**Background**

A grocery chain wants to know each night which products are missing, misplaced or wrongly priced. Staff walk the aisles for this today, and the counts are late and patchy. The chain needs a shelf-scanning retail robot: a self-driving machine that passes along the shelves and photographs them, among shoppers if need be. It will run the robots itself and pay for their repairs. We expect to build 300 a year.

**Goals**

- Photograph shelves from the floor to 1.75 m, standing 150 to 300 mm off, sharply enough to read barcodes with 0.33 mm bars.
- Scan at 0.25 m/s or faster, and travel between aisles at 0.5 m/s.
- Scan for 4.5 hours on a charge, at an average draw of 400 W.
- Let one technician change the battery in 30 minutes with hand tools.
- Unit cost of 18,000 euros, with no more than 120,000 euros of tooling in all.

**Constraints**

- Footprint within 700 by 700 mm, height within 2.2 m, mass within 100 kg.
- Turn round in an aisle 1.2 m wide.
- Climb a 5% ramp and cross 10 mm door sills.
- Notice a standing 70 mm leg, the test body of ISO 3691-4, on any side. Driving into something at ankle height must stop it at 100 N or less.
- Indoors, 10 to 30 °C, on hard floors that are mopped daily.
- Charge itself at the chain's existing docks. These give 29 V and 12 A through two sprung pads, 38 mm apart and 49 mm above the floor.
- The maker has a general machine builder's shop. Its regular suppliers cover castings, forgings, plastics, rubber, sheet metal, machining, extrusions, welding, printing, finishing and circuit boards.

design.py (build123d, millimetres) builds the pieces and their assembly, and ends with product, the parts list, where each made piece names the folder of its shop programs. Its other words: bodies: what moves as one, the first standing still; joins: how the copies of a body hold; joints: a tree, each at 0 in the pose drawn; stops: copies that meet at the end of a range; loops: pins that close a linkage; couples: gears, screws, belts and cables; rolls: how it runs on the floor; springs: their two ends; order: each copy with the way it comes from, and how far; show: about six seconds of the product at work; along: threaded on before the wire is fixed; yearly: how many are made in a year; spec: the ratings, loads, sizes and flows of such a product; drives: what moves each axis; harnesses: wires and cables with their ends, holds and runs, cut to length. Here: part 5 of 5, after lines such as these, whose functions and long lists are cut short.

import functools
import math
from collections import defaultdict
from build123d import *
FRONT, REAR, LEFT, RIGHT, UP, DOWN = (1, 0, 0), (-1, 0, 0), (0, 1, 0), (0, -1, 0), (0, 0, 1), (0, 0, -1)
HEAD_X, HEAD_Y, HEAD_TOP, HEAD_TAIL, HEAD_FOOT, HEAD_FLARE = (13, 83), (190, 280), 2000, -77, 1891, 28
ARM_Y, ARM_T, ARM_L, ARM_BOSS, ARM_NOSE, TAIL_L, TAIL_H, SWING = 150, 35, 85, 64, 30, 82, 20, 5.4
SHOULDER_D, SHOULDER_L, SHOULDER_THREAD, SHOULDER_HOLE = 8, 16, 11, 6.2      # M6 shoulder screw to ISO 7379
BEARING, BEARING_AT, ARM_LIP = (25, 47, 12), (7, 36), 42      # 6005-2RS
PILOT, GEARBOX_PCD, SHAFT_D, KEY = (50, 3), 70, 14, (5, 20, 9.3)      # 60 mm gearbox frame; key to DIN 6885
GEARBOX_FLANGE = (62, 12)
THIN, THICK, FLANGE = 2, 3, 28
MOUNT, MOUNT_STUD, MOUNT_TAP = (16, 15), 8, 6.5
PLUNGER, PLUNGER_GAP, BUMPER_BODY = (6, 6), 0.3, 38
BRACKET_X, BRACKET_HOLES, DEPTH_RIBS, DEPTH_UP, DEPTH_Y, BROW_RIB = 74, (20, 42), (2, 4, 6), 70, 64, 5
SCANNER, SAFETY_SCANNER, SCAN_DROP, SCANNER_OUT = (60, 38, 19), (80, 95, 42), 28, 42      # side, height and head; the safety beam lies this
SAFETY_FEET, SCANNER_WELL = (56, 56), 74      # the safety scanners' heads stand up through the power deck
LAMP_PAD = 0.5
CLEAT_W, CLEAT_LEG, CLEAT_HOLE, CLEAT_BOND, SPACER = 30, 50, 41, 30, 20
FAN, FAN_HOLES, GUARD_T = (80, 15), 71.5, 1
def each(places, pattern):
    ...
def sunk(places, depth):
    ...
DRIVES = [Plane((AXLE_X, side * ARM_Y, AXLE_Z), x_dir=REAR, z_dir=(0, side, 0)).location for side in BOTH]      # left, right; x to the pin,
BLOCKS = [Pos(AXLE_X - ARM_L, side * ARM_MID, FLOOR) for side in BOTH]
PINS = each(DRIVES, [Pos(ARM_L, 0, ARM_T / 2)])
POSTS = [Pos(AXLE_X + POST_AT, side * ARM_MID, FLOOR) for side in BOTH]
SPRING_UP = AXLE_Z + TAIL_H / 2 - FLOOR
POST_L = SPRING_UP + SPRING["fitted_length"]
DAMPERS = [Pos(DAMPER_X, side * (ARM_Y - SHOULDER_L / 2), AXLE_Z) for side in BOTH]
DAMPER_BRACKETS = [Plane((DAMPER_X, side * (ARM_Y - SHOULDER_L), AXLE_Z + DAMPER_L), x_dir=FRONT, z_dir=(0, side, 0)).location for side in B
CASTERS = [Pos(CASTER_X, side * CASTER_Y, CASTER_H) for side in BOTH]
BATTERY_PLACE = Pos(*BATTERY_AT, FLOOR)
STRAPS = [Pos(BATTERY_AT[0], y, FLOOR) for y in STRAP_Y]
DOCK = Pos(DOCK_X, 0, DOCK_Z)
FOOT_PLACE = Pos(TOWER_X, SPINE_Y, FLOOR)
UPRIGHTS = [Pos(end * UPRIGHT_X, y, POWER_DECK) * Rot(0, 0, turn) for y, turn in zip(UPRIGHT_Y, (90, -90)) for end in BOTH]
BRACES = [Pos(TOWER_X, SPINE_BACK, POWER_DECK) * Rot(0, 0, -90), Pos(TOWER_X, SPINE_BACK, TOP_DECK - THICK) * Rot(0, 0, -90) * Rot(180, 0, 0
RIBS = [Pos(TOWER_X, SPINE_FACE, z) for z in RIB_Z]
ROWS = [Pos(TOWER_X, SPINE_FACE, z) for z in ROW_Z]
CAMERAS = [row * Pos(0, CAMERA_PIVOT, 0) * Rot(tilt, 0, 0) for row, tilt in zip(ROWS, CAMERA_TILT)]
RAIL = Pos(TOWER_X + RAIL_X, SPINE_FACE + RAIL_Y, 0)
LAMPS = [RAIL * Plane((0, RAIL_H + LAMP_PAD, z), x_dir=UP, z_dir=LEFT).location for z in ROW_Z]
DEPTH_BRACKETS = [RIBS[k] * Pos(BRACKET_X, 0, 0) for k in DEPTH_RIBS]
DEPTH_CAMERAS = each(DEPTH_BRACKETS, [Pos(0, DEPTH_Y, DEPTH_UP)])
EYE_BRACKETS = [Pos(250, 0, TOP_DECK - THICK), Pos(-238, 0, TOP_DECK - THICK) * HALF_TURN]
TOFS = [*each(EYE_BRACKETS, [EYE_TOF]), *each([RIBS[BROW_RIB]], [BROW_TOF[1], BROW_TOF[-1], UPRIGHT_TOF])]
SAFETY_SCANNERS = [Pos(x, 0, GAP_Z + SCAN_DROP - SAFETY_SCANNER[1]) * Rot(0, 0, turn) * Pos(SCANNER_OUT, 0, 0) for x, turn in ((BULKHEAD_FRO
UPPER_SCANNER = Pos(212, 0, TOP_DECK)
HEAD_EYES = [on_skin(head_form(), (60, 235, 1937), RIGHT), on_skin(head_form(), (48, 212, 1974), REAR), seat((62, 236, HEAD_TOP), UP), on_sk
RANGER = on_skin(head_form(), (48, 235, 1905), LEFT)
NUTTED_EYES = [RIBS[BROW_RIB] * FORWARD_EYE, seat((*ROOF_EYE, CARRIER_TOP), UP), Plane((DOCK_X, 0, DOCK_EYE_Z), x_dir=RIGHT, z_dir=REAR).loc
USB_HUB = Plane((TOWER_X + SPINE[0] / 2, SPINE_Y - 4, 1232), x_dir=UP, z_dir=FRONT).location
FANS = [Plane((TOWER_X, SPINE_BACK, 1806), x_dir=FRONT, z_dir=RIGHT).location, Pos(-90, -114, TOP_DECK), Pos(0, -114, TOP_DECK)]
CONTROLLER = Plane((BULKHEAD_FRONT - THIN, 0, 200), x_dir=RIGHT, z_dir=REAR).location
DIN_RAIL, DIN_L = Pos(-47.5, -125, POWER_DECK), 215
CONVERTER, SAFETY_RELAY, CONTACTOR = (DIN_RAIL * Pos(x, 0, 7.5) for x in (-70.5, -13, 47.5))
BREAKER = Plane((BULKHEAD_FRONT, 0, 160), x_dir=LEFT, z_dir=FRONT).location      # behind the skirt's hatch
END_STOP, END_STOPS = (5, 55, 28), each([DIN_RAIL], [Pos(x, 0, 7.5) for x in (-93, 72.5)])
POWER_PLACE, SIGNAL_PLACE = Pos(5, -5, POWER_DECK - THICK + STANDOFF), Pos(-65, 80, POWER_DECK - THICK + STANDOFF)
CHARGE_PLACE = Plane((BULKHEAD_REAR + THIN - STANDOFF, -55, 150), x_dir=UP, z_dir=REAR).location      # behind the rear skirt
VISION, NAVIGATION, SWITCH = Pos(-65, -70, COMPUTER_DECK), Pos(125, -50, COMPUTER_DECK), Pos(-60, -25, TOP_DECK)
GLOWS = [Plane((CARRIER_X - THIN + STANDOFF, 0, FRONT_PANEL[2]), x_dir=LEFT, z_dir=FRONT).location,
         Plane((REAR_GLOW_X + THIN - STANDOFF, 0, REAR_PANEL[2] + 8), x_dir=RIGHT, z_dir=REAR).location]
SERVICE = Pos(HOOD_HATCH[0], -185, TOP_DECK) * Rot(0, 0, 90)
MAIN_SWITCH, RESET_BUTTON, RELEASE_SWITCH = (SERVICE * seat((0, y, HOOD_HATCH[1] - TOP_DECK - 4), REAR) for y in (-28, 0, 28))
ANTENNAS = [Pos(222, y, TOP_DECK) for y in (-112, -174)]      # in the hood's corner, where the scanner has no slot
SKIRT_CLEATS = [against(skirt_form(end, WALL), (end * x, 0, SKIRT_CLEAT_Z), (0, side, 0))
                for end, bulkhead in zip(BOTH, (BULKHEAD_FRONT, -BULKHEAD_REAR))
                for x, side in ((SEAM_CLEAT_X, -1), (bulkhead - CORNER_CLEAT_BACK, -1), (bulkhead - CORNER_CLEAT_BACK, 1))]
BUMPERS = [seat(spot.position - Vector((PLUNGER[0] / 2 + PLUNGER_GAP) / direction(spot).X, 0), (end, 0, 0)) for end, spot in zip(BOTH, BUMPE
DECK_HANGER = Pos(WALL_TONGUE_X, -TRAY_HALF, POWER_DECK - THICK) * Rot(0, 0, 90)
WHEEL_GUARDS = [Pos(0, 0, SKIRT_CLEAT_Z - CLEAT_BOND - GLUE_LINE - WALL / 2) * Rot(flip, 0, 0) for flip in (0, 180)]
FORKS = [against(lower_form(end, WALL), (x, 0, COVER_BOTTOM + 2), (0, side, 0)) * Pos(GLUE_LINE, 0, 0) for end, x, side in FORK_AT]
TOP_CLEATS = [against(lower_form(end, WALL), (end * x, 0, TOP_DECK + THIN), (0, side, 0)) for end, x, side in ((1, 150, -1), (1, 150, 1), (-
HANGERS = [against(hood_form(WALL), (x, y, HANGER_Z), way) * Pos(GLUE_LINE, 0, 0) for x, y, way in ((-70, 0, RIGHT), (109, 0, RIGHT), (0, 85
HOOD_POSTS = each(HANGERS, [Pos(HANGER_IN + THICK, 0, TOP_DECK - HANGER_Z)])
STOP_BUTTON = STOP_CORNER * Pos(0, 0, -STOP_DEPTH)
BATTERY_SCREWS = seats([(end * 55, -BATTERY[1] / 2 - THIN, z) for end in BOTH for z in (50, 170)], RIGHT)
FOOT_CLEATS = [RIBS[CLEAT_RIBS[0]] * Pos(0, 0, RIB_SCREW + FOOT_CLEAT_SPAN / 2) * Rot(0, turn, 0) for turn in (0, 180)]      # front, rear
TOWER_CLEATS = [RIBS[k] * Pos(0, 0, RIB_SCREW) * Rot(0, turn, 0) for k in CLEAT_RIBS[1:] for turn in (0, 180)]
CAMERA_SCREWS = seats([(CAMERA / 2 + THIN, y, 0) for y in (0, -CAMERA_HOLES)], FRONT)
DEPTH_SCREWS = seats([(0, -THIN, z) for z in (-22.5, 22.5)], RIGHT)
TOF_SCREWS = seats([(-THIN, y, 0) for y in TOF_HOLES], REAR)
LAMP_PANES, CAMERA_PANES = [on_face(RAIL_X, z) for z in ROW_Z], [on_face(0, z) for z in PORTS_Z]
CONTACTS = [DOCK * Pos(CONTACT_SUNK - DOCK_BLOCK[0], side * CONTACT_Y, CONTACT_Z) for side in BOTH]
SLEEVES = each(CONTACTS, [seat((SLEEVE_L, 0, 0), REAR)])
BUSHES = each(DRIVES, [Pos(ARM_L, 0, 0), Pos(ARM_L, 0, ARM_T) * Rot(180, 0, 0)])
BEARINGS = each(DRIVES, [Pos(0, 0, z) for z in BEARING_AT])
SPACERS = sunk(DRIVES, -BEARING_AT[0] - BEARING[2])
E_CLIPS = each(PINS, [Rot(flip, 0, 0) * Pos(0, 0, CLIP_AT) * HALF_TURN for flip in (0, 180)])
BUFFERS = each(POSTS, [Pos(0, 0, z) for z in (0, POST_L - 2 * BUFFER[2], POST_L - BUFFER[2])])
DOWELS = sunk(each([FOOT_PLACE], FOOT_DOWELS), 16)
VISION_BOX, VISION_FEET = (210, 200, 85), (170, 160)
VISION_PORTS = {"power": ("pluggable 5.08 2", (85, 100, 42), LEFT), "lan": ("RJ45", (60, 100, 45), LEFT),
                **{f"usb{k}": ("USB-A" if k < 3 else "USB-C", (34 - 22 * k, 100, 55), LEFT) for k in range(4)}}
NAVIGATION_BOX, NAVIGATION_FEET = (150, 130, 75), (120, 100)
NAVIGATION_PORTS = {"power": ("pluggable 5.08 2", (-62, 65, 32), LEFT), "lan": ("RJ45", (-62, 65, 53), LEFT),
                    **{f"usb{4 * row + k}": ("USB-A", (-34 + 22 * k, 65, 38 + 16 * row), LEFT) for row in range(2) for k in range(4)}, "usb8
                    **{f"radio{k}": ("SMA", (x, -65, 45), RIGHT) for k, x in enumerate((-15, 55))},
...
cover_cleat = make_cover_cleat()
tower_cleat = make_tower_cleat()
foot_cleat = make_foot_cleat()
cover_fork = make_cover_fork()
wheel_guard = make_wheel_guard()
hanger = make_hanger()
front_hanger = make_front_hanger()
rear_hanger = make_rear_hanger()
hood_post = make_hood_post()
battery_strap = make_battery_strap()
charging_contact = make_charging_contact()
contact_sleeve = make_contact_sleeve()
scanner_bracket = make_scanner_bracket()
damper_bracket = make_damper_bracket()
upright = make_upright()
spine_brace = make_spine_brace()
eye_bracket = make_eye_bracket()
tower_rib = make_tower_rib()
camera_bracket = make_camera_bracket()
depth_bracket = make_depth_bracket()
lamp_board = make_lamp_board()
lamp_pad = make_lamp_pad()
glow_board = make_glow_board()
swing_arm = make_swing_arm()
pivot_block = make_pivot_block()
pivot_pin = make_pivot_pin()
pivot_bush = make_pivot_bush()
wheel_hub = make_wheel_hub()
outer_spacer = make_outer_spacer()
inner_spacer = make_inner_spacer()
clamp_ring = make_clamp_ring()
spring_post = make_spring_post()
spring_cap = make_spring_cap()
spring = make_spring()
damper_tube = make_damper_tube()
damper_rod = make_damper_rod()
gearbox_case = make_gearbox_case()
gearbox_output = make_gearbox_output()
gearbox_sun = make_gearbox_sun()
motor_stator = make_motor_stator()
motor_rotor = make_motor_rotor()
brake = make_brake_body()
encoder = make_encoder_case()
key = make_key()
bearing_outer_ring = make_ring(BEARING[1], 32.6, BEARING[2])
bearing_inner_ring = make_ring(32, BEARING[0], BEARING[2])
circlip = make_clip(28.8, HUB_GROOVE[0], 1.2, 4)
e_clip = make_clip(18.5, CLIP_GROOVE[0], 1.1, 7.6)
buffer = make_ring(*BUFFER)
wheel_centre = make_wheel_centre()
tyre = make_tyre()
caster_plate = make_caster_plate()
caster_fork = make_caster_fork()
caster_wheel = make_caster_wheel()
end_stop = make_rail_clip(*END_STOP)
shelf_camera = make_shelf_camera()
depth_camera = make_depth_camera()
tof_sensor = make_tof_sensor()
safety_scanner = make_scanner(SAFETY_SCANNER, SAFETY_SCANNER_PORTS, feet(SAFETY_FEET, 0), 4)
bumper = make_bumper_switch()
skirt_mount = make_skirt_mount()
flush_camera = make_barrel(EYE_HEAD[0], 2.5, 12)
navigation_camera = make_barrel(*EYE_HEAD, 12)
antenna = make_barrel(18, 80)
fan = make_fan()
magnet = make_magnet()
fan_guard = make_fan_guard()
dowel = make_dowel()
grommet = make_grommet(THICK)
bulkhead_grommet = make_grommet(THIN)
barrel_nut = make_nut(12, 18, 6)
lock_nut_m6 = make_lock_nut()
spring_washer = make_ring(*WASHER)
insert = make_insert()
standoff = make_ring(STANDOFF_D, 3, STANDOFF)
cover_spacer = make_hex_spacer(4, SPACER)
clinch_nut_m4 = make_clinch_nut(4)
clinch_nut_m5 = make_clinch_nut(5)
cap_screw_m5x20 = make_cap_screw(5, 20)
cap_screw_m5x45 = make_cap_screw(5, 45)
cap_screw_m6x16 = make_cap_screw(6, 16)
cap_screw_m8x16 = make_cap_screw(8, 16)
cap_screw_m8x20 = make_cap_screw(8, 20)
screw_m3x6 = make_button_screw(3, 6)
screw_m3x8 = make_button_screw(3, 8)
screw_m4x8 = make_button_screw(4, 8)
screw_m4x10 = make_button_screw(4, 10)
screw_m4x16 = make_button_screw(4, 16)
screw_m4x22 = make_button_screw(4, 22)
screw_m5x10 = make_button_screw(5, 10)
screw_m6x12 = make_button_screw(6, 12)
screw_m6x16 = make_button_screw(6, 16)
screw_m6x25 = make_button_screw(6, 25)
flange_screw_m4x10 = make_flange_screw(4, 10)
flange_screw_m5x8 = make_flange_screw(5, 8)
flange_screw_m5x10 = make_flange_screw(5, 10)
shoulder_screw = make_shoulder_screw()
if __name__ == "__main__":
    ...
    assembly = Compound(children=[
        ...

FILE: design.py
        *[place * lens_collar for place in sunk(CAMERA_PANES, -THIN)],  # Lens collar
        Location() * make_top_housing(),  # Top housing-1
        *[place * skirt_cleat for place in SKIRT_CLEATS],  # Skirt cleat
        *[place * cover_cleat for place in TOP_CLEATS],  # Cover cleat
        *[place * tower_cleat for place in TOWER_CLEATS],  # Tower cleat
        *[place * foot_cleat for place in FOOT_CLEATS],  # Foot cleat
        *[place * cover_fork for place in FORKS],  # Cover fork
        *[place * wheel_guard for place in WHEEL_GUARDS],  # Wheel guard
        DECK_HANGER * make_deck_hanger(),  # Deck hanger-1
        *[place * hanger for place in HANGERS[:2]],  # Hanger
        *[place * front_hanger for place in HANGERS[2:3]],  # Front hanger
        *[place * rear_hanger for place in HANGERS[3:]],  # Rear hanger
        *[place * hood_post for place in HOOD_POSTS],  # Hood post
        Location() * make_front_bulkhead(),  # Front bulkhead-1
        Location() * make_rear_bulkhead(),  # Rear bulkhead-1
        Location() * make_side_wall(),  # Side wall-1
        *[place * battery_strap for place in STRAPS],  # Battery strap
        Location() * make_dock_bracket(),  # Dock bracket-1
        DOCK * make_charging_block(),  # Charging block-1
        *[place * charging_contact for place in CONTACTS],  # Charging contact
        *[place * contact_sleeve for place in SLEEVES],  # Contact sleeve
        Location() * make_power_deck(),  # Power deck-1
        Location() * make_computer_deck(),  # Computer deck-1
        Location() * make_top_deck(),  # Top deck-1
        *[place * upright for place in UPRIGHTS],  # Upright
        *[place * spine_brace for place in BRACES],  # Spine brace
        Location() * make_hood_carrier(),  # Hood carrier-1
        Location() * make_rear_light_bracket(),  # Rear light bracket-1
        SERVICE * make_service_bracket(),  # Service bracket-1
        *[place * scanner_bracket for place in SAFETY_SCANNERS],  # Scanner bracket
        *[place * damper_bracket for place in DAMPER_BRACKETS],  # Damper bracket
        *[place * eye_bracket for place in EYE_BRACKETS],  # Eye bracket
        FOOT_PLACE * make_tower_foot(),  # Tower foot-1
        Location() * make_spine(),  # Spine-1
        *[place * tower_rib for place in RIBS],  # Tower rib
        RAIL * make_light_rail(),  # Light rail-1
        *[place * camera_bracket for place in ROWS],  # Camera bracket
        *[place * depth_bracket for place in DEPTH_BRACKETS],  # Depth bracket
        RIBS[BROW_RIB] * make_front_brow_bracket(),  # Front brow bracket-1
        RIBS[BROW_RIB] * make_rear_brow_bracket(),  # Rear brow bracket-1
        POWER_PLACE * make_power_board(),  # Power board-1
        SIGNAL_PLACE * make_signal_board(),  # Signal board-1
        CHARGE_PLACE * make_charge_board(),  # Charge board-1
        *[place * lamp_pad for place in sunk(LAMPS, LAMP_PAD)],  # Lamp pad
        *[place * lamp_board for place in LAMPS],  # Lamp board
        *[place * glow_board for place in GLOWS],  # Glow board
        *[place * swing_arm for place in DRIVES],  # Swing arm
        *[place * pivot_block for place in BLOCKS],  # Pivot block
        *[place * pivot_pin for place in PINS],  # Pivot pin
        *[place * pivot_bush for place in BUSHES],  # Pivot bush
        *[place * wheel_hub for place in DRIVES],  # Wheel hub
        *[place * outer_spacer for place in SPACERS],  # Outer spacer
        *[place * inner_spacer for place in SPACERS],  # Inner spacer
        *[place * clamp_ring for place in sunk(DRIVES, -PILOT[1])],  # Clamp ring
        *[place * spring_post for place in POSTS],  # Spring post
        *[place * spring_cap for place in sunk(POSTS, -POST_L)],  # Spring cap
        *[place * spring for place in sunk(POSTS, -SPRING_UP)],  # Spring
        *[place * damper_tube for place in DAMPERS],  # Damper tube
        *[place * damper_rod for place in DAMPERS],  # Damper rod
        *[place * gearbox_case for place in DRIVES],  # Gearbox case
        *[place * gearbox_output for place in DRIVES],  # Gearbox output
        *[place * gearbox_sun for place in DRIVES],  # Gearbox sun
        *[place * motor_stator for place in DRIVES],  # Motor stator
        *[place * motor_rotor for place in DRIVES],  # Motor rotor
        *[place * brake for place in DRIVES],  # Brake
        *[place * encoder for place in DRIVES],  # Encoder
        *[place * key for place in DRIVES],  # Key
        *[place * bearing_outer_ring for place in BEARINGS],  # Bearing outer ring
        *[place * bearing_inner_ring for place in BEARINGS],  # Bearing inner ring
        *[place * circlip for place in sunk(DRIVES, 1.2 - BEARING_AT[0])],  # Circlip
        *[place * e_clip for place in E_CLIPS],  # E-clip
        *[place * buffer for place in BUFFERS],  # Buffer
        *[place * wheel_centre for place in DRIVES],  # Wheel centre
        *[place * tyre for place in DRIVES],  # Tyre
        *[place * caster_plate for place in CASTERS],  # Caster plate
        *[place * caster_fork for place in CASTERS],  # Caster fork
        *[place * caster_wheel for place in each(CASTERS, [CASTER_AXLE])],  # Caster wheel
        BATTERY_PLACE * make_battery(),  # Battery-1
        CONTROLLER * make_case(CONTROLLER_BOX, CONTROLLER_FEET, CONTROLLER_PORTS),  # Motor controller-1
        VISION * make_case(VISION_BOX, VISION_FEET, VISION_PORTS, 14),  # Vision computer-1
        NAVIGATION * make_case(NAVIGATION_BOX, NAVIGATION_FEET, NAVIGATION_PORTS, 10),  # Navigation computer-1
        SWITCH * make_case(SWITCH_BOX, SWITCH_FEET, SWITCH_PORTS),  # Ethernet switch-1
        DIN_RAIL * make_din_rail(),  # DIN rail-1
        CONVERTER * make_rail_module(CONVERTER_BOX, CONVERTER_PORTS),  # Light converter-1
        SAFETY_RELAY * make_rail_module(SAFETY_BOX, SAFETY_PORTS),  # Safety relay-1
        CONTACTOR * make_rail_module(CONTACTOR_BOX),  # Contactor-1
        BREAKER * make_breaker(),  # Breaker-1
        *[place * end_stop for place in END_STOPS],  # End stop
        *[place * shelf_camera for place in CAMERAS],  # Shelf camera
        *[place * depth_camera for place in DEPTH_CAMERAS],  # Depth camera
        *[place * tof_sensor for place in TOFS],  # ToF sensor

        UPPER_SCANNER * make_scanner(SCANNER, SCANNER_PORTS, scanner_screws(0), 3),  # Laser scanner-1
        *[place * safety_scanner for place in SAFETY_SCANNERS],  # Safety scanner
        *[place * flush_camera for place in HEAD_EYES[:3]],  # Flush camera
        HEAD_EYES[3] * navigation_camera,  # Top camera-1
        *[place * navigation_camera for place in NUTTED_EYES],  # Navigation camera
        RANGER * make_barrel(28, 5, 18),  # Laser ranger-1
        *[place * antenna for place in ANTENNAS],  # Antenna
        MAIN_SWITCH * make_barrel(16, 6),  # Main switch-1
        RESET_BUTTON * make_barrel(16, 6),  # Reset button-1
        RELEASE_SWITCH * make_barrel(16, 6),  # Release switch-1
        *[place * bumper for place in BUMPERS],  # Bumper switch
        *[place * skirt_mount for place in HARDWARE["Skirt mount"]],  # Skirt mount
        USB_HUB * make_usb_hub(),  # USB hub-1
        *[place * fan for place in FANS],  # Fan
        STOP_BUTTON * make_stop_button(),  # Stop button-1
        STOP_BUTTON * make_stop_contacts(),  # Stop contacts-1
        Location() * make_ring_light(),  # Ring light-1
        *[place * magnet for place in HATCH_MAGNETS + FRAME_MAGNETS],  # Magnet
        *[place * fan_guard for place in sunk(FANS, -FAN[1])],  # Fan guard
        *[place * dowel for place in DOWELS],  # Dowel
        *[place * grommet for place in HARDWARE["Grommet"]],  # Grommet
        *[place * bulkhead_grommet for place in HARDWARE["Bulkhead grommet"]],  # Bulkhead grommet
        *[place * barrel_nut for place in HARDWARE["Barrel nut"]],  # Barrel nut
        *[place * lock_nut_m6 for place in HARDWARE["Lock nut M6"]],  # Lock nut M6
        *[place * spring_washer for place in HARDWARE["Spring washer"]],  # Spring washer
        *[place * insert for place in HARDWARE["Insert"]],  # Insert
        *[place * standoff for place in HARDWARE["Standoff"]],  # Standoff
        *[place * cover_spacer for place in HARDWARE["Cover spacer"]],  # Cover spacer
        *[place * clinch_nut_m4 for place in HARDWARE["Clinch nut M4"]],  # Clinch nut M4
        *[place * clinch_nut_m5 for place in HARDWARE["Clinch nut M5"]],  # Clinch nut M5
        *[place * cap_screw_m5x20 for place in HARDWARE["Cap screw M5x20"]],  # Cap screw M5x20
        *[place * cap_screw_m5x45 for place in HARDWARE["Cap screw M5x45"]],  # Cap screw M5x45
        *[place * cap_screw_m6x16 for place in HARDWARE["Cap screw M6x16"]],  # Cap screw M6x16
        *[place * cap_screw_m8x16 for place in HARDWARE["Cap screw M8x16"]],  # Cap screw M8x16
        *[place * cap_screw_m8x20 for place in HARDWARE["Cap screw M8x20"]],  # Cap screw M8x20
        *[place * screw_m3x6 for place in HARDWARE["Screw M3x6"]],  # Screw M3x6
        *[place * screw_m3x8 for place in HARDWARE["Screw M3x8"]],  # Screw M3x8
        *[place * screw_m4x8 for place in HARDWARE["Screw M4x8"]],  # Screw M4x8
        *[place * screw_m4x10 for place in HARDWARE["Screw M4x10"]],  # Screw M4x10
        *[place * screw_m4x16 for place in HARDWARE["Screw M4x16"]],  # Screw M4x16
        *[place * screw_m4x22 for place in HARDWARE["Screw M4x22"]],  # Screw M4x22
        *[place * screw_m5x10 for place in HARDWARE["Screw M5x10"]],  # Screw M5x10
        *[place * screw_m6x12 for place in HARDWARE["Screw M6x12"]],  # Screw M6x12
        *[place * screw_m6x16 for place in HARDWARE["Screw M6x16"]],  # Screw M6x16
        *[place * screw_m6x25 for place in HARDWARE["Screw M6x25"]],  # Screw M6x25
        *[place * flange_screw_m4x10 for place in HARDWARE["Flange screw M4x10"]],  # Flange screw M4x10
        *[place * flange_screw_m5x8 for place in HARDWARE["Flange screw M5x8"]],  # Flange screw M5x8
        *[place * flange_screw_m5x10 for place in HARDWARE["Flange screw M5x10"]],  # Flange screw M5x10
        *[place * shoulder_screw for place in HARDWARE["Shoulder screw"]],  # Shoulder screw
    ])

product = {
    "name": "Shelf-scanning retail robot",
    "yearly": 300,
    "pieces": {
        "Chassis tray": {"folder": "chassis_tray", "material": STEEL, "finish": "black paint"},
        "Cross plate": {"folder": "cross_plate", "material": STEEL, "finish": "black paint"},
        "Caster pad": {"folder": "caster_pad", "material": STEEL, "finish": "black paint"},
        "Front skirt": {"folder": "front_skirt", "material": "ABS", "finish": "#5c5f68 plastic"},
        "Rear skirt": {"folder": "rear_skirt", "material": "ABS", "finish": "#5c5f68 plastic"},
        "Skirt hatch": {"folder": "skirt_hatch", "material": "ABS", "finish": "#5c5f68 plastic"},
        "Left hatch ledge": {"folder": "left_hatch_ledge", "material": "PA12", "finish": "black plastic"},
        "Right hatch ledge": {"folder": "right_hatch_ledge", "material": "PA12", "finish": "black plastic"},
        "Skirt scoop": {"folder": "skirt_scoop", "material": "PA12", "finish": "#5c5f68 plastic"},
        "Skirt cheek": {"folder": "skirt_cheek", "material": "ABS", "finish": "white plastic"},
        "Front status ring": {"folder": "front_status_ring", "material": "acrylic", "finish": "#d4ecff plastic"},
        "Rear status ring": {"folder": "rear_status_ring", "material": "acrylic", "finish": "#d4ecff plastic"},
        "Front cover": {"folder": "front_cover", "material": "ABS", "finish": "white plastic"},
        "Rear cover": {"folder": "rear_cover", "material": "ABS", "finish": "white plastic"},
        "Seam strip": {"folder": "seam_strip", "material": "ABS", "finish": "grey plastic"},
        "Stop holder": {"folder": "stop_holder", "material": "ABS", "finish": "white plastic"},
        "Hood": {"folder": "hood", "material": "ABS", "finish": "white plastic"},
        "Hatch frame": {"folder": "hatch_frame", "material": "PA12", "finish": "grey plastic"},
        "Hood hatch": {"folder": "hood_hatch", "material": "PA12", "finish": "white plastic"},
        "Front light panel": {"folder": "front_light_panel", "material": "acrylic", "finish": "#e6f3ff plastic"},
        "Rear light panel": {"folder": "rear_light_panel", "material": "acrylic", "finish": "#e6f3ff plastic"},
        "Front tower cover": {"folder": "front_tower_cover", "material": "ABS", "finish": "white plastic"},
        "Rear tower cover": {"folder": "rear_tower_cover", "material": "ABS", "finish": "white plastic"},
        "Tower cheek": {"folder": "tower_cheek", "material": "ABS", "finish": "white plastic"},
        "Vent": {"folder": "vent", "material": SHEET_ALLOY, "finish": "white paint"},
        "Upper scanning face": {"folder": "upper_scanning_face", "material": "ABS", "finish": "black plastic"},
        "Lower scanning face": {"folder": "lower_scanning_face", "material": "ABS", "finish": "black plastic"},
        "Lamp pane": {"folder": "lamp_pane", "material": "acrylic", "finish": "clear"},
        "Depth pane": {"folder": "depth_pane", "material": "acrylic", "finish": "clear"},
        "Camera pane": {"folder": "camera_pane", "material": "acrylic", "finish": "clear"},
        "Lens collar": {"folder": "lens_collar", "material": "foam", "finish": "black rubber"},
        "Top housing": {"folder": "top_housing", "material": "ABS", "finish": "black plastic"},
        "Skirt cleat": {"folder": "skirt_cleat", "material": STEEL, "finish": "black paint"},
        "Cover cleat": {"folder": "cover_cleat", "material": SHEET_ALLOY, "finish": "aluminium"},
        "Tower cleat": {"folder": "tower_cleat", "material": SHEET_ALLOY, "finish": "aluminium"},
        "Foot cleat": {"folder": "foot_cleat", "material": SHEET_ALLOY, "finish": "aluminium"},
        "Cover fork": {"folder": "cover_fork", "material": SHEET_ALLOY, "finish": "aluminium"},
        "Wheel guard": {"folder": "wheel_guard", "material": "ABS", "finish": "black plastic"},
        "Deck hanger": {"folder": "deck_hanger", "material": STEEL, "finish": "black paint"},
        "Hanger": {"folder": "hanger", "material": SHEET_ALLOY, "finish": "aluminium"},
        "Front hanger": {"folder": "front_hanger", "material": SHEET_ALLOY, "finish": "black paint"},
        "Rear hanger": {"folder": "rear_hanger", "material": SHEET_ALLOY, "finish": "black paint"},
        "Hood post": {"folder": "hood_post", "material": SHEET_ALLOY, "finish": "aluminium"},
        "Front bulkhead": {"folder": "front_bulkhead", "material": STEEL, "finish": "black paint"},
        "Rear bulkhead": {"folder": "rear_bulkhead", "material": STEEL, "finish": "black paint"},
        "Side wall": {"folder": "side_wall", "material": STEEL, "finish": "black paint"},
        "Battery strap": {"folder": "battery_strap", "material": SHEET_ALLOY, "finish": "aluminium"},
        "Dock bracket": {"folder": "dock_bracket", "material": STEEL, "finish": "black paint"},
        "Charging block": {"folder": "charging_block", "material": "acetal (POM)", "finish": "white plastic"},
        "Charging contact": {"folder": "charging_contact", "material": "copper", "finish": "nickel"},
        "Contact sleeve": {"folder": "contact_sleeve", "material": "brass C360", "finish": "nickel"},
        "Power deck": {"folder": "power_deck", "material": SHEET_ALLOY, "finish": "black paint"},
        "Computer deck": {"folder": "computer_deck", "material": SHEET_ALLOY, "finish": "aluminium"},
        "Top deck": {"folder": "top_deck", "material": SHEET_ALLOY, "finish": "black paint"},
        "Upright": {"folder": "upright", "material": SHEET_ALLOY, "finish": "aluminium"},
        "Spine brace": {"folder": "spine_brace", "material": SHEET_ALLOY, "finish": "aluminium"},
        "Hood carrier": {"folder": "hood_carrier", "material": SHEET_ALLOY, "finish": "black paint"},
        "Rear light bracket": {"folder": "rear_light_bracket", "material": SHEET_ALLOY, "finish": "aluminium"},
        "Service bracket": {"folder": "service_bracket", "material": STEEL, "finish": "black paint"},
        "Scanner bracket": {"folder": "scanner_bracket", "material": STEEL, "finish": "black paint"},
        "Damper bracket": {"folder": "damper_bracket", "material": STEEL, "finish": "black paint"},
        "Eye bracket": {"folder": "eye_bracket", "material": SHEET_ALLOY, "finish": "aluminium"},
        "Tower foot": {"folder": "tower_foot", "material": BAR_ALLOY, "finish": "aluminium"},
        "Spine": {"folder": "spine", "material": PROFILE_ALLOY, "finish": "aluminium"},
        "Tower rib": {"folder": "tower_rib", "material": SHEET_ALLOY, "finish": "aluminium"},
        "Light rail": {"folder": "light_rail", "material": PROFILE_ALLOY, "finish": "aluminium"},
        "Camera bracket": {"folder": "camera_bracket", "material": SHEET_ALLOY, "finish": "aluminium"},
        "Depth bracket": {"folder": "depth_bracket", "material": SHEET_ALLOY, "finish": "aluminium"},
        "Front brow bracket": {"folder": "front_brow_bracket", "material": SHEET_ALLOY, "finish": "black paint"},
        "Rear brow bracket": {"folder": "rear_brow_bracket", "material": SHEET_ALLOY, "finish": "aluminium"},
        "Power board": {"folder": "power_board", "material": "FR4", "finish": "green plastic"},
        "Signal board": {"folder": "signal_board", "material": "FR4", "finish": "green plastic"},
        "Charge board": {"folder": "charge_board", "material": "FR4", "finish": "green plastic"},
        "Lamp pad": {"folder": "lamp_pad", "material": "silicone", "finish": "grey plastic"},      # a glass-reinforced, self-adhesive grade of 1.5 W/m K
        "Lamp board": {"folder": "lamp_board", "material": "FR4", "finish": "white plastic"},
        "Glow board": {"folder": "glow_board", "material": "FR4", "finish": "white plastic"},
        "Swing arm": {"folder": "swing_arm", "material": BAR_ALLOY, "finish": "aluminium"},
        "Pivot block": {"folder": "pivot_block", "material": BAR_ALLOY, "finish": "aluminium"},
        "Pivot pin": {"folder": "pivot_pin", "material": STAINLESS, "finish": "stainless steel"},
        "Pivot bush": {"folder": "pivot_bush", "material": "phosphor bronze", "finish": "bronze"},
        "Wheel hub": {"folder": "wheel_hub", "material": "steel C45", "finish": "blackened steel"},
        "Outer spacer": {"folder": "outer_spacer", "material": BAR_ALLOY, "finish": "aluminium"},
        "Inner spacer": {"folder": "inner_spacer", "material": BAR_ALLOY, "finish": "aluminium"},
        "Clamp ring": {"folder": "clamp_ring", "material": BAR_ALLOY, "finish": "aluminium"},
        "Spring post": {"folder": "spring_post", "material": STAINLESS, "finish": "stainless steel"},
        "Spring cap": {"folder": "spring_cap", "material": STEEL, "finish": "zinc steel"},
        "Spring": {"folder": "spring", "material": "spring steel", "finish": "steel"},
        "Damper tube": bought(DAMPER_NAME, "black paint", 60),
        "Damper rod": bought(DAMPER_NAME, "steel", 30),
        "Gearbox case": bought(GEARMOTOR_NAME, "steel", 620, threads=tapped(sunk(GEARBOX_SCREWS, ARM_T), 5, GEARBOX_FLANGE[1])),
        "Gearbox output": bought(GEARMOTOR_NAME, "steel", 320),
        "Gearbox sun": bought(GEARMOTOR_NAME, "steel", 15),
        "Motor stator": bought(GEARMOTOR_NAME, "black paint", 850),
        "Motor rotor": bought(GEARMOTOR_NAME, "steel", 430),
        "Brake": bought(GEARMOTOR_NAME, "zinc steel", 330),
        "Encoder": bought(GEARMOTOR_NAME, "black plastic", 30),
        "Key": bought("parallel key DIN 6885 A 5x5x20", "steel", 4),
        "Bearing outer ring": {"bought": "BEARING 6005"},
        "Bearing inner ring": {"bought": "BEARING 6005"},
        "Circlip": bought("circlip DIN 471 25x1.2", "blackened steel", 2, material="spring steel", flexible=True),
        "E-clip": {"bought": "DIN6799 9"},
        "Buffer": bought("polyurethane buffer sleeve 19 x 9.7 x 22, 90 Shore A", "black rubber", 6, material="TPU"),
        "Wheel centre": bought(WHEEL_NAME, "aluminium", 480),
        "Tyre": bought(WHEEL_NAME, "#8b8d8c plastic", 950, material="TPU"),
        "Caster plate": bought(CASTER_NAME, "zinc steel", 140),
        "Caster fork": bought(CASTER_NAME, "zinc steel", 180),
        "Caster wheel": bought(CASTER_NAME, "black rubber", 190),
        "Battery": bought("LiFePO4 battery pack 25.6 V 80 Ah with BMS protection, thermistor, coulomb counter on CAN, remote-switched output with 35 A fuse, and a separate fused charge port", "black plastic", 18000, threads=tapped(sunk(BATTERY_SCREWS, THIN), 6, 12)),
        "Motor controller": bought("two-channel brushless motor controller 24 V 2 x 20 A with separate logic supply, inrush limiter, stop ramp, brake outputs, encoder repeat outputs and safe torque off", "dark grey paint", 450, threads=tapped(feet(CONTROLLER_FEET, 0), 4, 8)),
        "Vision computer": bought("industrial computer with graphics processor 9-36 V 150 W", "dark grey paint", 4200, threads=tapped(feet(VISION_FEET, 0), 4, 8)),
        "Navigation computer": bought("industrial computer with Wi-Fi, CAN and inertial sensor 9-36 V 45 W", "dark grey paint", 1500, threads=tapped(feet(NAVIGATION_FEET, 0), 4, 8)),
        "Ethernet switch": bought("9-port gigabit PoE Ethernet switch 12-36 V 40 W", "black paint", 900, threads=tapped(feet(SWITCH_FEET, 0), 4, 8)),
        "DIN rail": bought("top-hat rail EN 60715 35 x 7.5 x 215", "zinc steel", 78),
        "Light converter": bought("DC/DC converter 18-36 V to 24 V 120 W with rail clip", "aluminium", 480),
        "Safety relay": bought("programmable safety relay 24 V 6 W with 16 safe inputs, two-axis speed and direction monitor, 14 outputs, USB and rail clip", "yellow plastic", 420),
        "Contactor": bought("DC contactor 40 A, coil 24 V 3 W, with mirror contact and rail clip", "grey plastic", 330),
        "Breaker": bought("surface-mount DC circuit breaker and isolator 32 A", "light grey plastic", 160),
        "End stop": bought("self-locking end stop clip for 35 mm top-hat rail", "grey plastic", 6),
        "Shelf camera": bought("12 MP GigE PoE camera 3 W with 90 degree C-mount lens", "black paint", 190, threads=tapped(sunk(CAMERA_SCREWS, THIN), 3, 6)),
        "Depth camera": bought("USB stereo depth camera 5 V 2 W", "dark grey paint", 75, threads=tapped(sunk(DEPTH_SCREWS, THIN), 3, 6)),
        "ToF sensor": bought("USB time-of-flight depth sensor 5 V 2 W", "#10142c plastic", 45, threads=tapped(sunk(TOF_SCREWS, THIN), 3, 6)),
        "Laser scanner": bought("USB planar laser scanner 5 V 2.5 W", "black plastic", 160, threads=tapped(scanner_screws(0), 3, 8)),
        "Safety scanner": bought("safety laser scanner 80 x 80 x 95, 24 V 6 W, 270 degrees, with two OSSD outputs, field-select inputs and USB data", "black plastic", 500, threads=tapped(feet(SAFETY_FEET, 0), 4, 8)),

        "Bumper switch": bought("ball-plunger safety switch with threaded body and lead, 2 NC contacts 24 V 1 A, 15 N, opens at 0.5 mm, stroke 3", "stainless steel", 40,
                                threads=[BARREL_THREAD[0] | {"from": [0, 0, BUMPER_NECK], "to": [0, 0, BUMPER_NECK - BUMPER_BODY]}]),
        "Skirt mount": bought("rubber-metal mount 16 x 15, M5 male-female, 25 N/mm in shear", "black rubber", 9, threads=threaded(5, MOUNT_STUD) + tapped([Pos(0, 0, MOUNT[1])], 5, MOUNT_TAP)),
        "Flush camera": bought("USB flush-mount camera 5 V 0.5 W with lead and M5 plug", "dark grey paint", 12, threads=BARREL_THREAD),
        "Top camera": bought("USB barrel camera 5 V 0.5 W with lead and M5 plug", "dark grey paint", 20, threads=BARREL_THREAD),
        "Navigation camera": bought("USB barrel camera 5 V 0.5 W with M5 socket", "dark grey paint", 20, threads=BARREL_THREAD),
        "Laser ranger": bought("USB laser distance sensor 5 V 0.5 W with lead and M5 plug", "black plastic", 20, threads=BARREL_THREAD),
        "Antenna": bought("Wi-Fi stub antenna with coaxial lead", "black plastic", 30, threads=BARREL_THREAD),
        "Main switch": bought("latching push switch 12 mm 36 V 2 A with leads", "stainless steel", 12, threads=BARREL_THREAD),
        "Reset button": bought("momentary push button 12 mm 36 V 2 A with leads", "blue plastic", 12, threads=BARREL_THREAD),
        "Release switch": bought("latching push switch 12 mm 36 V 2 A with leads", "yellow plastic", 12, threads=BARREL_THREAD),
        "USB hub": bought("self-powered 9-port USB 3 hub 9-36 V 15 W", "dark grey paint", 220),
        "Fan": bought("fan 80 x 15, 24 V 2 W", "black plastic", 60),
        "Stop button": bought(STOP_NAME, "#d03a1e plastic", 25),
        "Stop contacts": bought(STOP_NAME, "black plastic", 30),
        "Ring light": bought("side-emitting LED flex 5 x 8, 24 V 9 W, with leads", "#d4ecff plastic", 90, material="silicone"),
        "Magnet": {"bought": "MAGNET 6x1.5"},
        "Fan guard": bought("pressed steel finger guard 80 x 80", "zinc steel", 18, material="steel"),
        "Dowel": {"bought": "ISO2338 6x16"},
        "Grommet": bought("snap-in cable grommet 30 x 24", "black rubber", 3, material="TPE"),
        "Bulkhead grommet": bought("snap-in cable grommet 30 x 24 for 2 mm sheet", "black rubber", 3, material="TPE"),
        "Barrel nut": {"bought": "ISO4035 M12x1"},
        "Lock nut M6": {"bought": "ISO7040 M6"},
        "Spring washer": {"bought": "DIN137 M4"},
        "Insert": {"bought": "INSERT M4x6"},
        "Standoff": {"bought": "STANDOFF M3x10"},
        "Cover spacer": bought("hexagon spacer M4 x 20, male-female", "zinc steel", 6, material="steel", threads=spacer_threads(4, SPACER)),
        "Clinch nut M4": {"bought": "CLINCH M4"},
        "Clinch nut M5": {"bought": "CLINCH M5"},
        "Cap screw M5x20": {"bought": "ISO4762 M5x20"},
        "Cap screw M5x45": {"bought": "ISO4762 M5x45"},
        "Cap screw M6x16": {"bought": "ISO4762 M6x16"},
        "Cap screw M8x16": {"bought": "ISO4762 M8x16"},
        "Cap screw M8x20": {"bought": "ISO4762 M8x20"},
        "Screw M3x6": {"bought": "ISO7380 M3x6"},
        "Screw M3x8": {"bought": "ISO7380 M3x8"},
        "Screw M4x8": {"bought": "ISO7380 M4x8"},
        "Screw M4x10": {"bought": "ISO7380 M4x10", "finish": "blackened steel"},
        "Screw M4x16": {"bought": "ISO7380 M4x16"},
        "Screw M4x22": {"bought": "ISO7380 M4x22"},
        "Screw M5x10": {"bought": "ISO7380 M5x10"},
        "Screw M6x12": {"bought": "ISO7380 M6x12"},
        "Screw M6x16": {"bought": "ISO7380 M6x16"},
        "Screw M6x25": {"bought": "ISO7380 M6x25"},
        "Flange screw M4x10": bought("flanged button head screw ISO 7380-2 M4 x 10", "blackened steel", 1.5, material="steel", threads=threaded(4, 10)),
        "Flange screw M5x8": bought("flanged button head screw ISO 7380-2 M5 x 8", "blackened steel", 2.3, material="steel", threads=threaded(5, 8)),
        "Flange screw M5x10": bought("flanged button head screw ISO 7380-2 M5 x 10", "blackened steel", 2.6, material="steel", threads=threaded(5, 10)),
        "Shoulder screw": bought("shoulder screw ISO 7379 8 x 16, M6", "blackened steel", 14, material="steel", threads=threaded(6, SHOULDER_THREAD, SHOULDER_L)),
    },
    "bodies": BODIES,
    "joins": JOINS,
    "joints": JOINTS,
    "stops": STOPS,
    "loops": LOOPS,
    "couples": COUPLES,
    "springs": SPRINGS,
    "drives": MOTORS,
    "rolls": {"along": FRONT, "wheels": [[f"{side} {joint}", f"{tread}-{n}"] for n, side in SIDES.items() for joint, tread in (("wheel", "Tyre"), ("caster wheel", "Caster wheel"))]},
    "harnesses": HARNESSES,
    "order": ORDER,
    "show": [{"light": True, "seconds": 0.5},
             {"move": {"roll": 750}, "seconds": 2.5},
             {"move": {"left caster": 180, "right caster": -180, "roll": 680}, "seconds": 1},
             {"move": {"roll": 150}, "seconds": 2}],
    "spec": {"grams": 80000,
             "size": [None, None, HEAD_TOP], "volts": 25.6, "watts": 400, "run_hours": 4.5},      # while scanning, on 90% of the pack
}
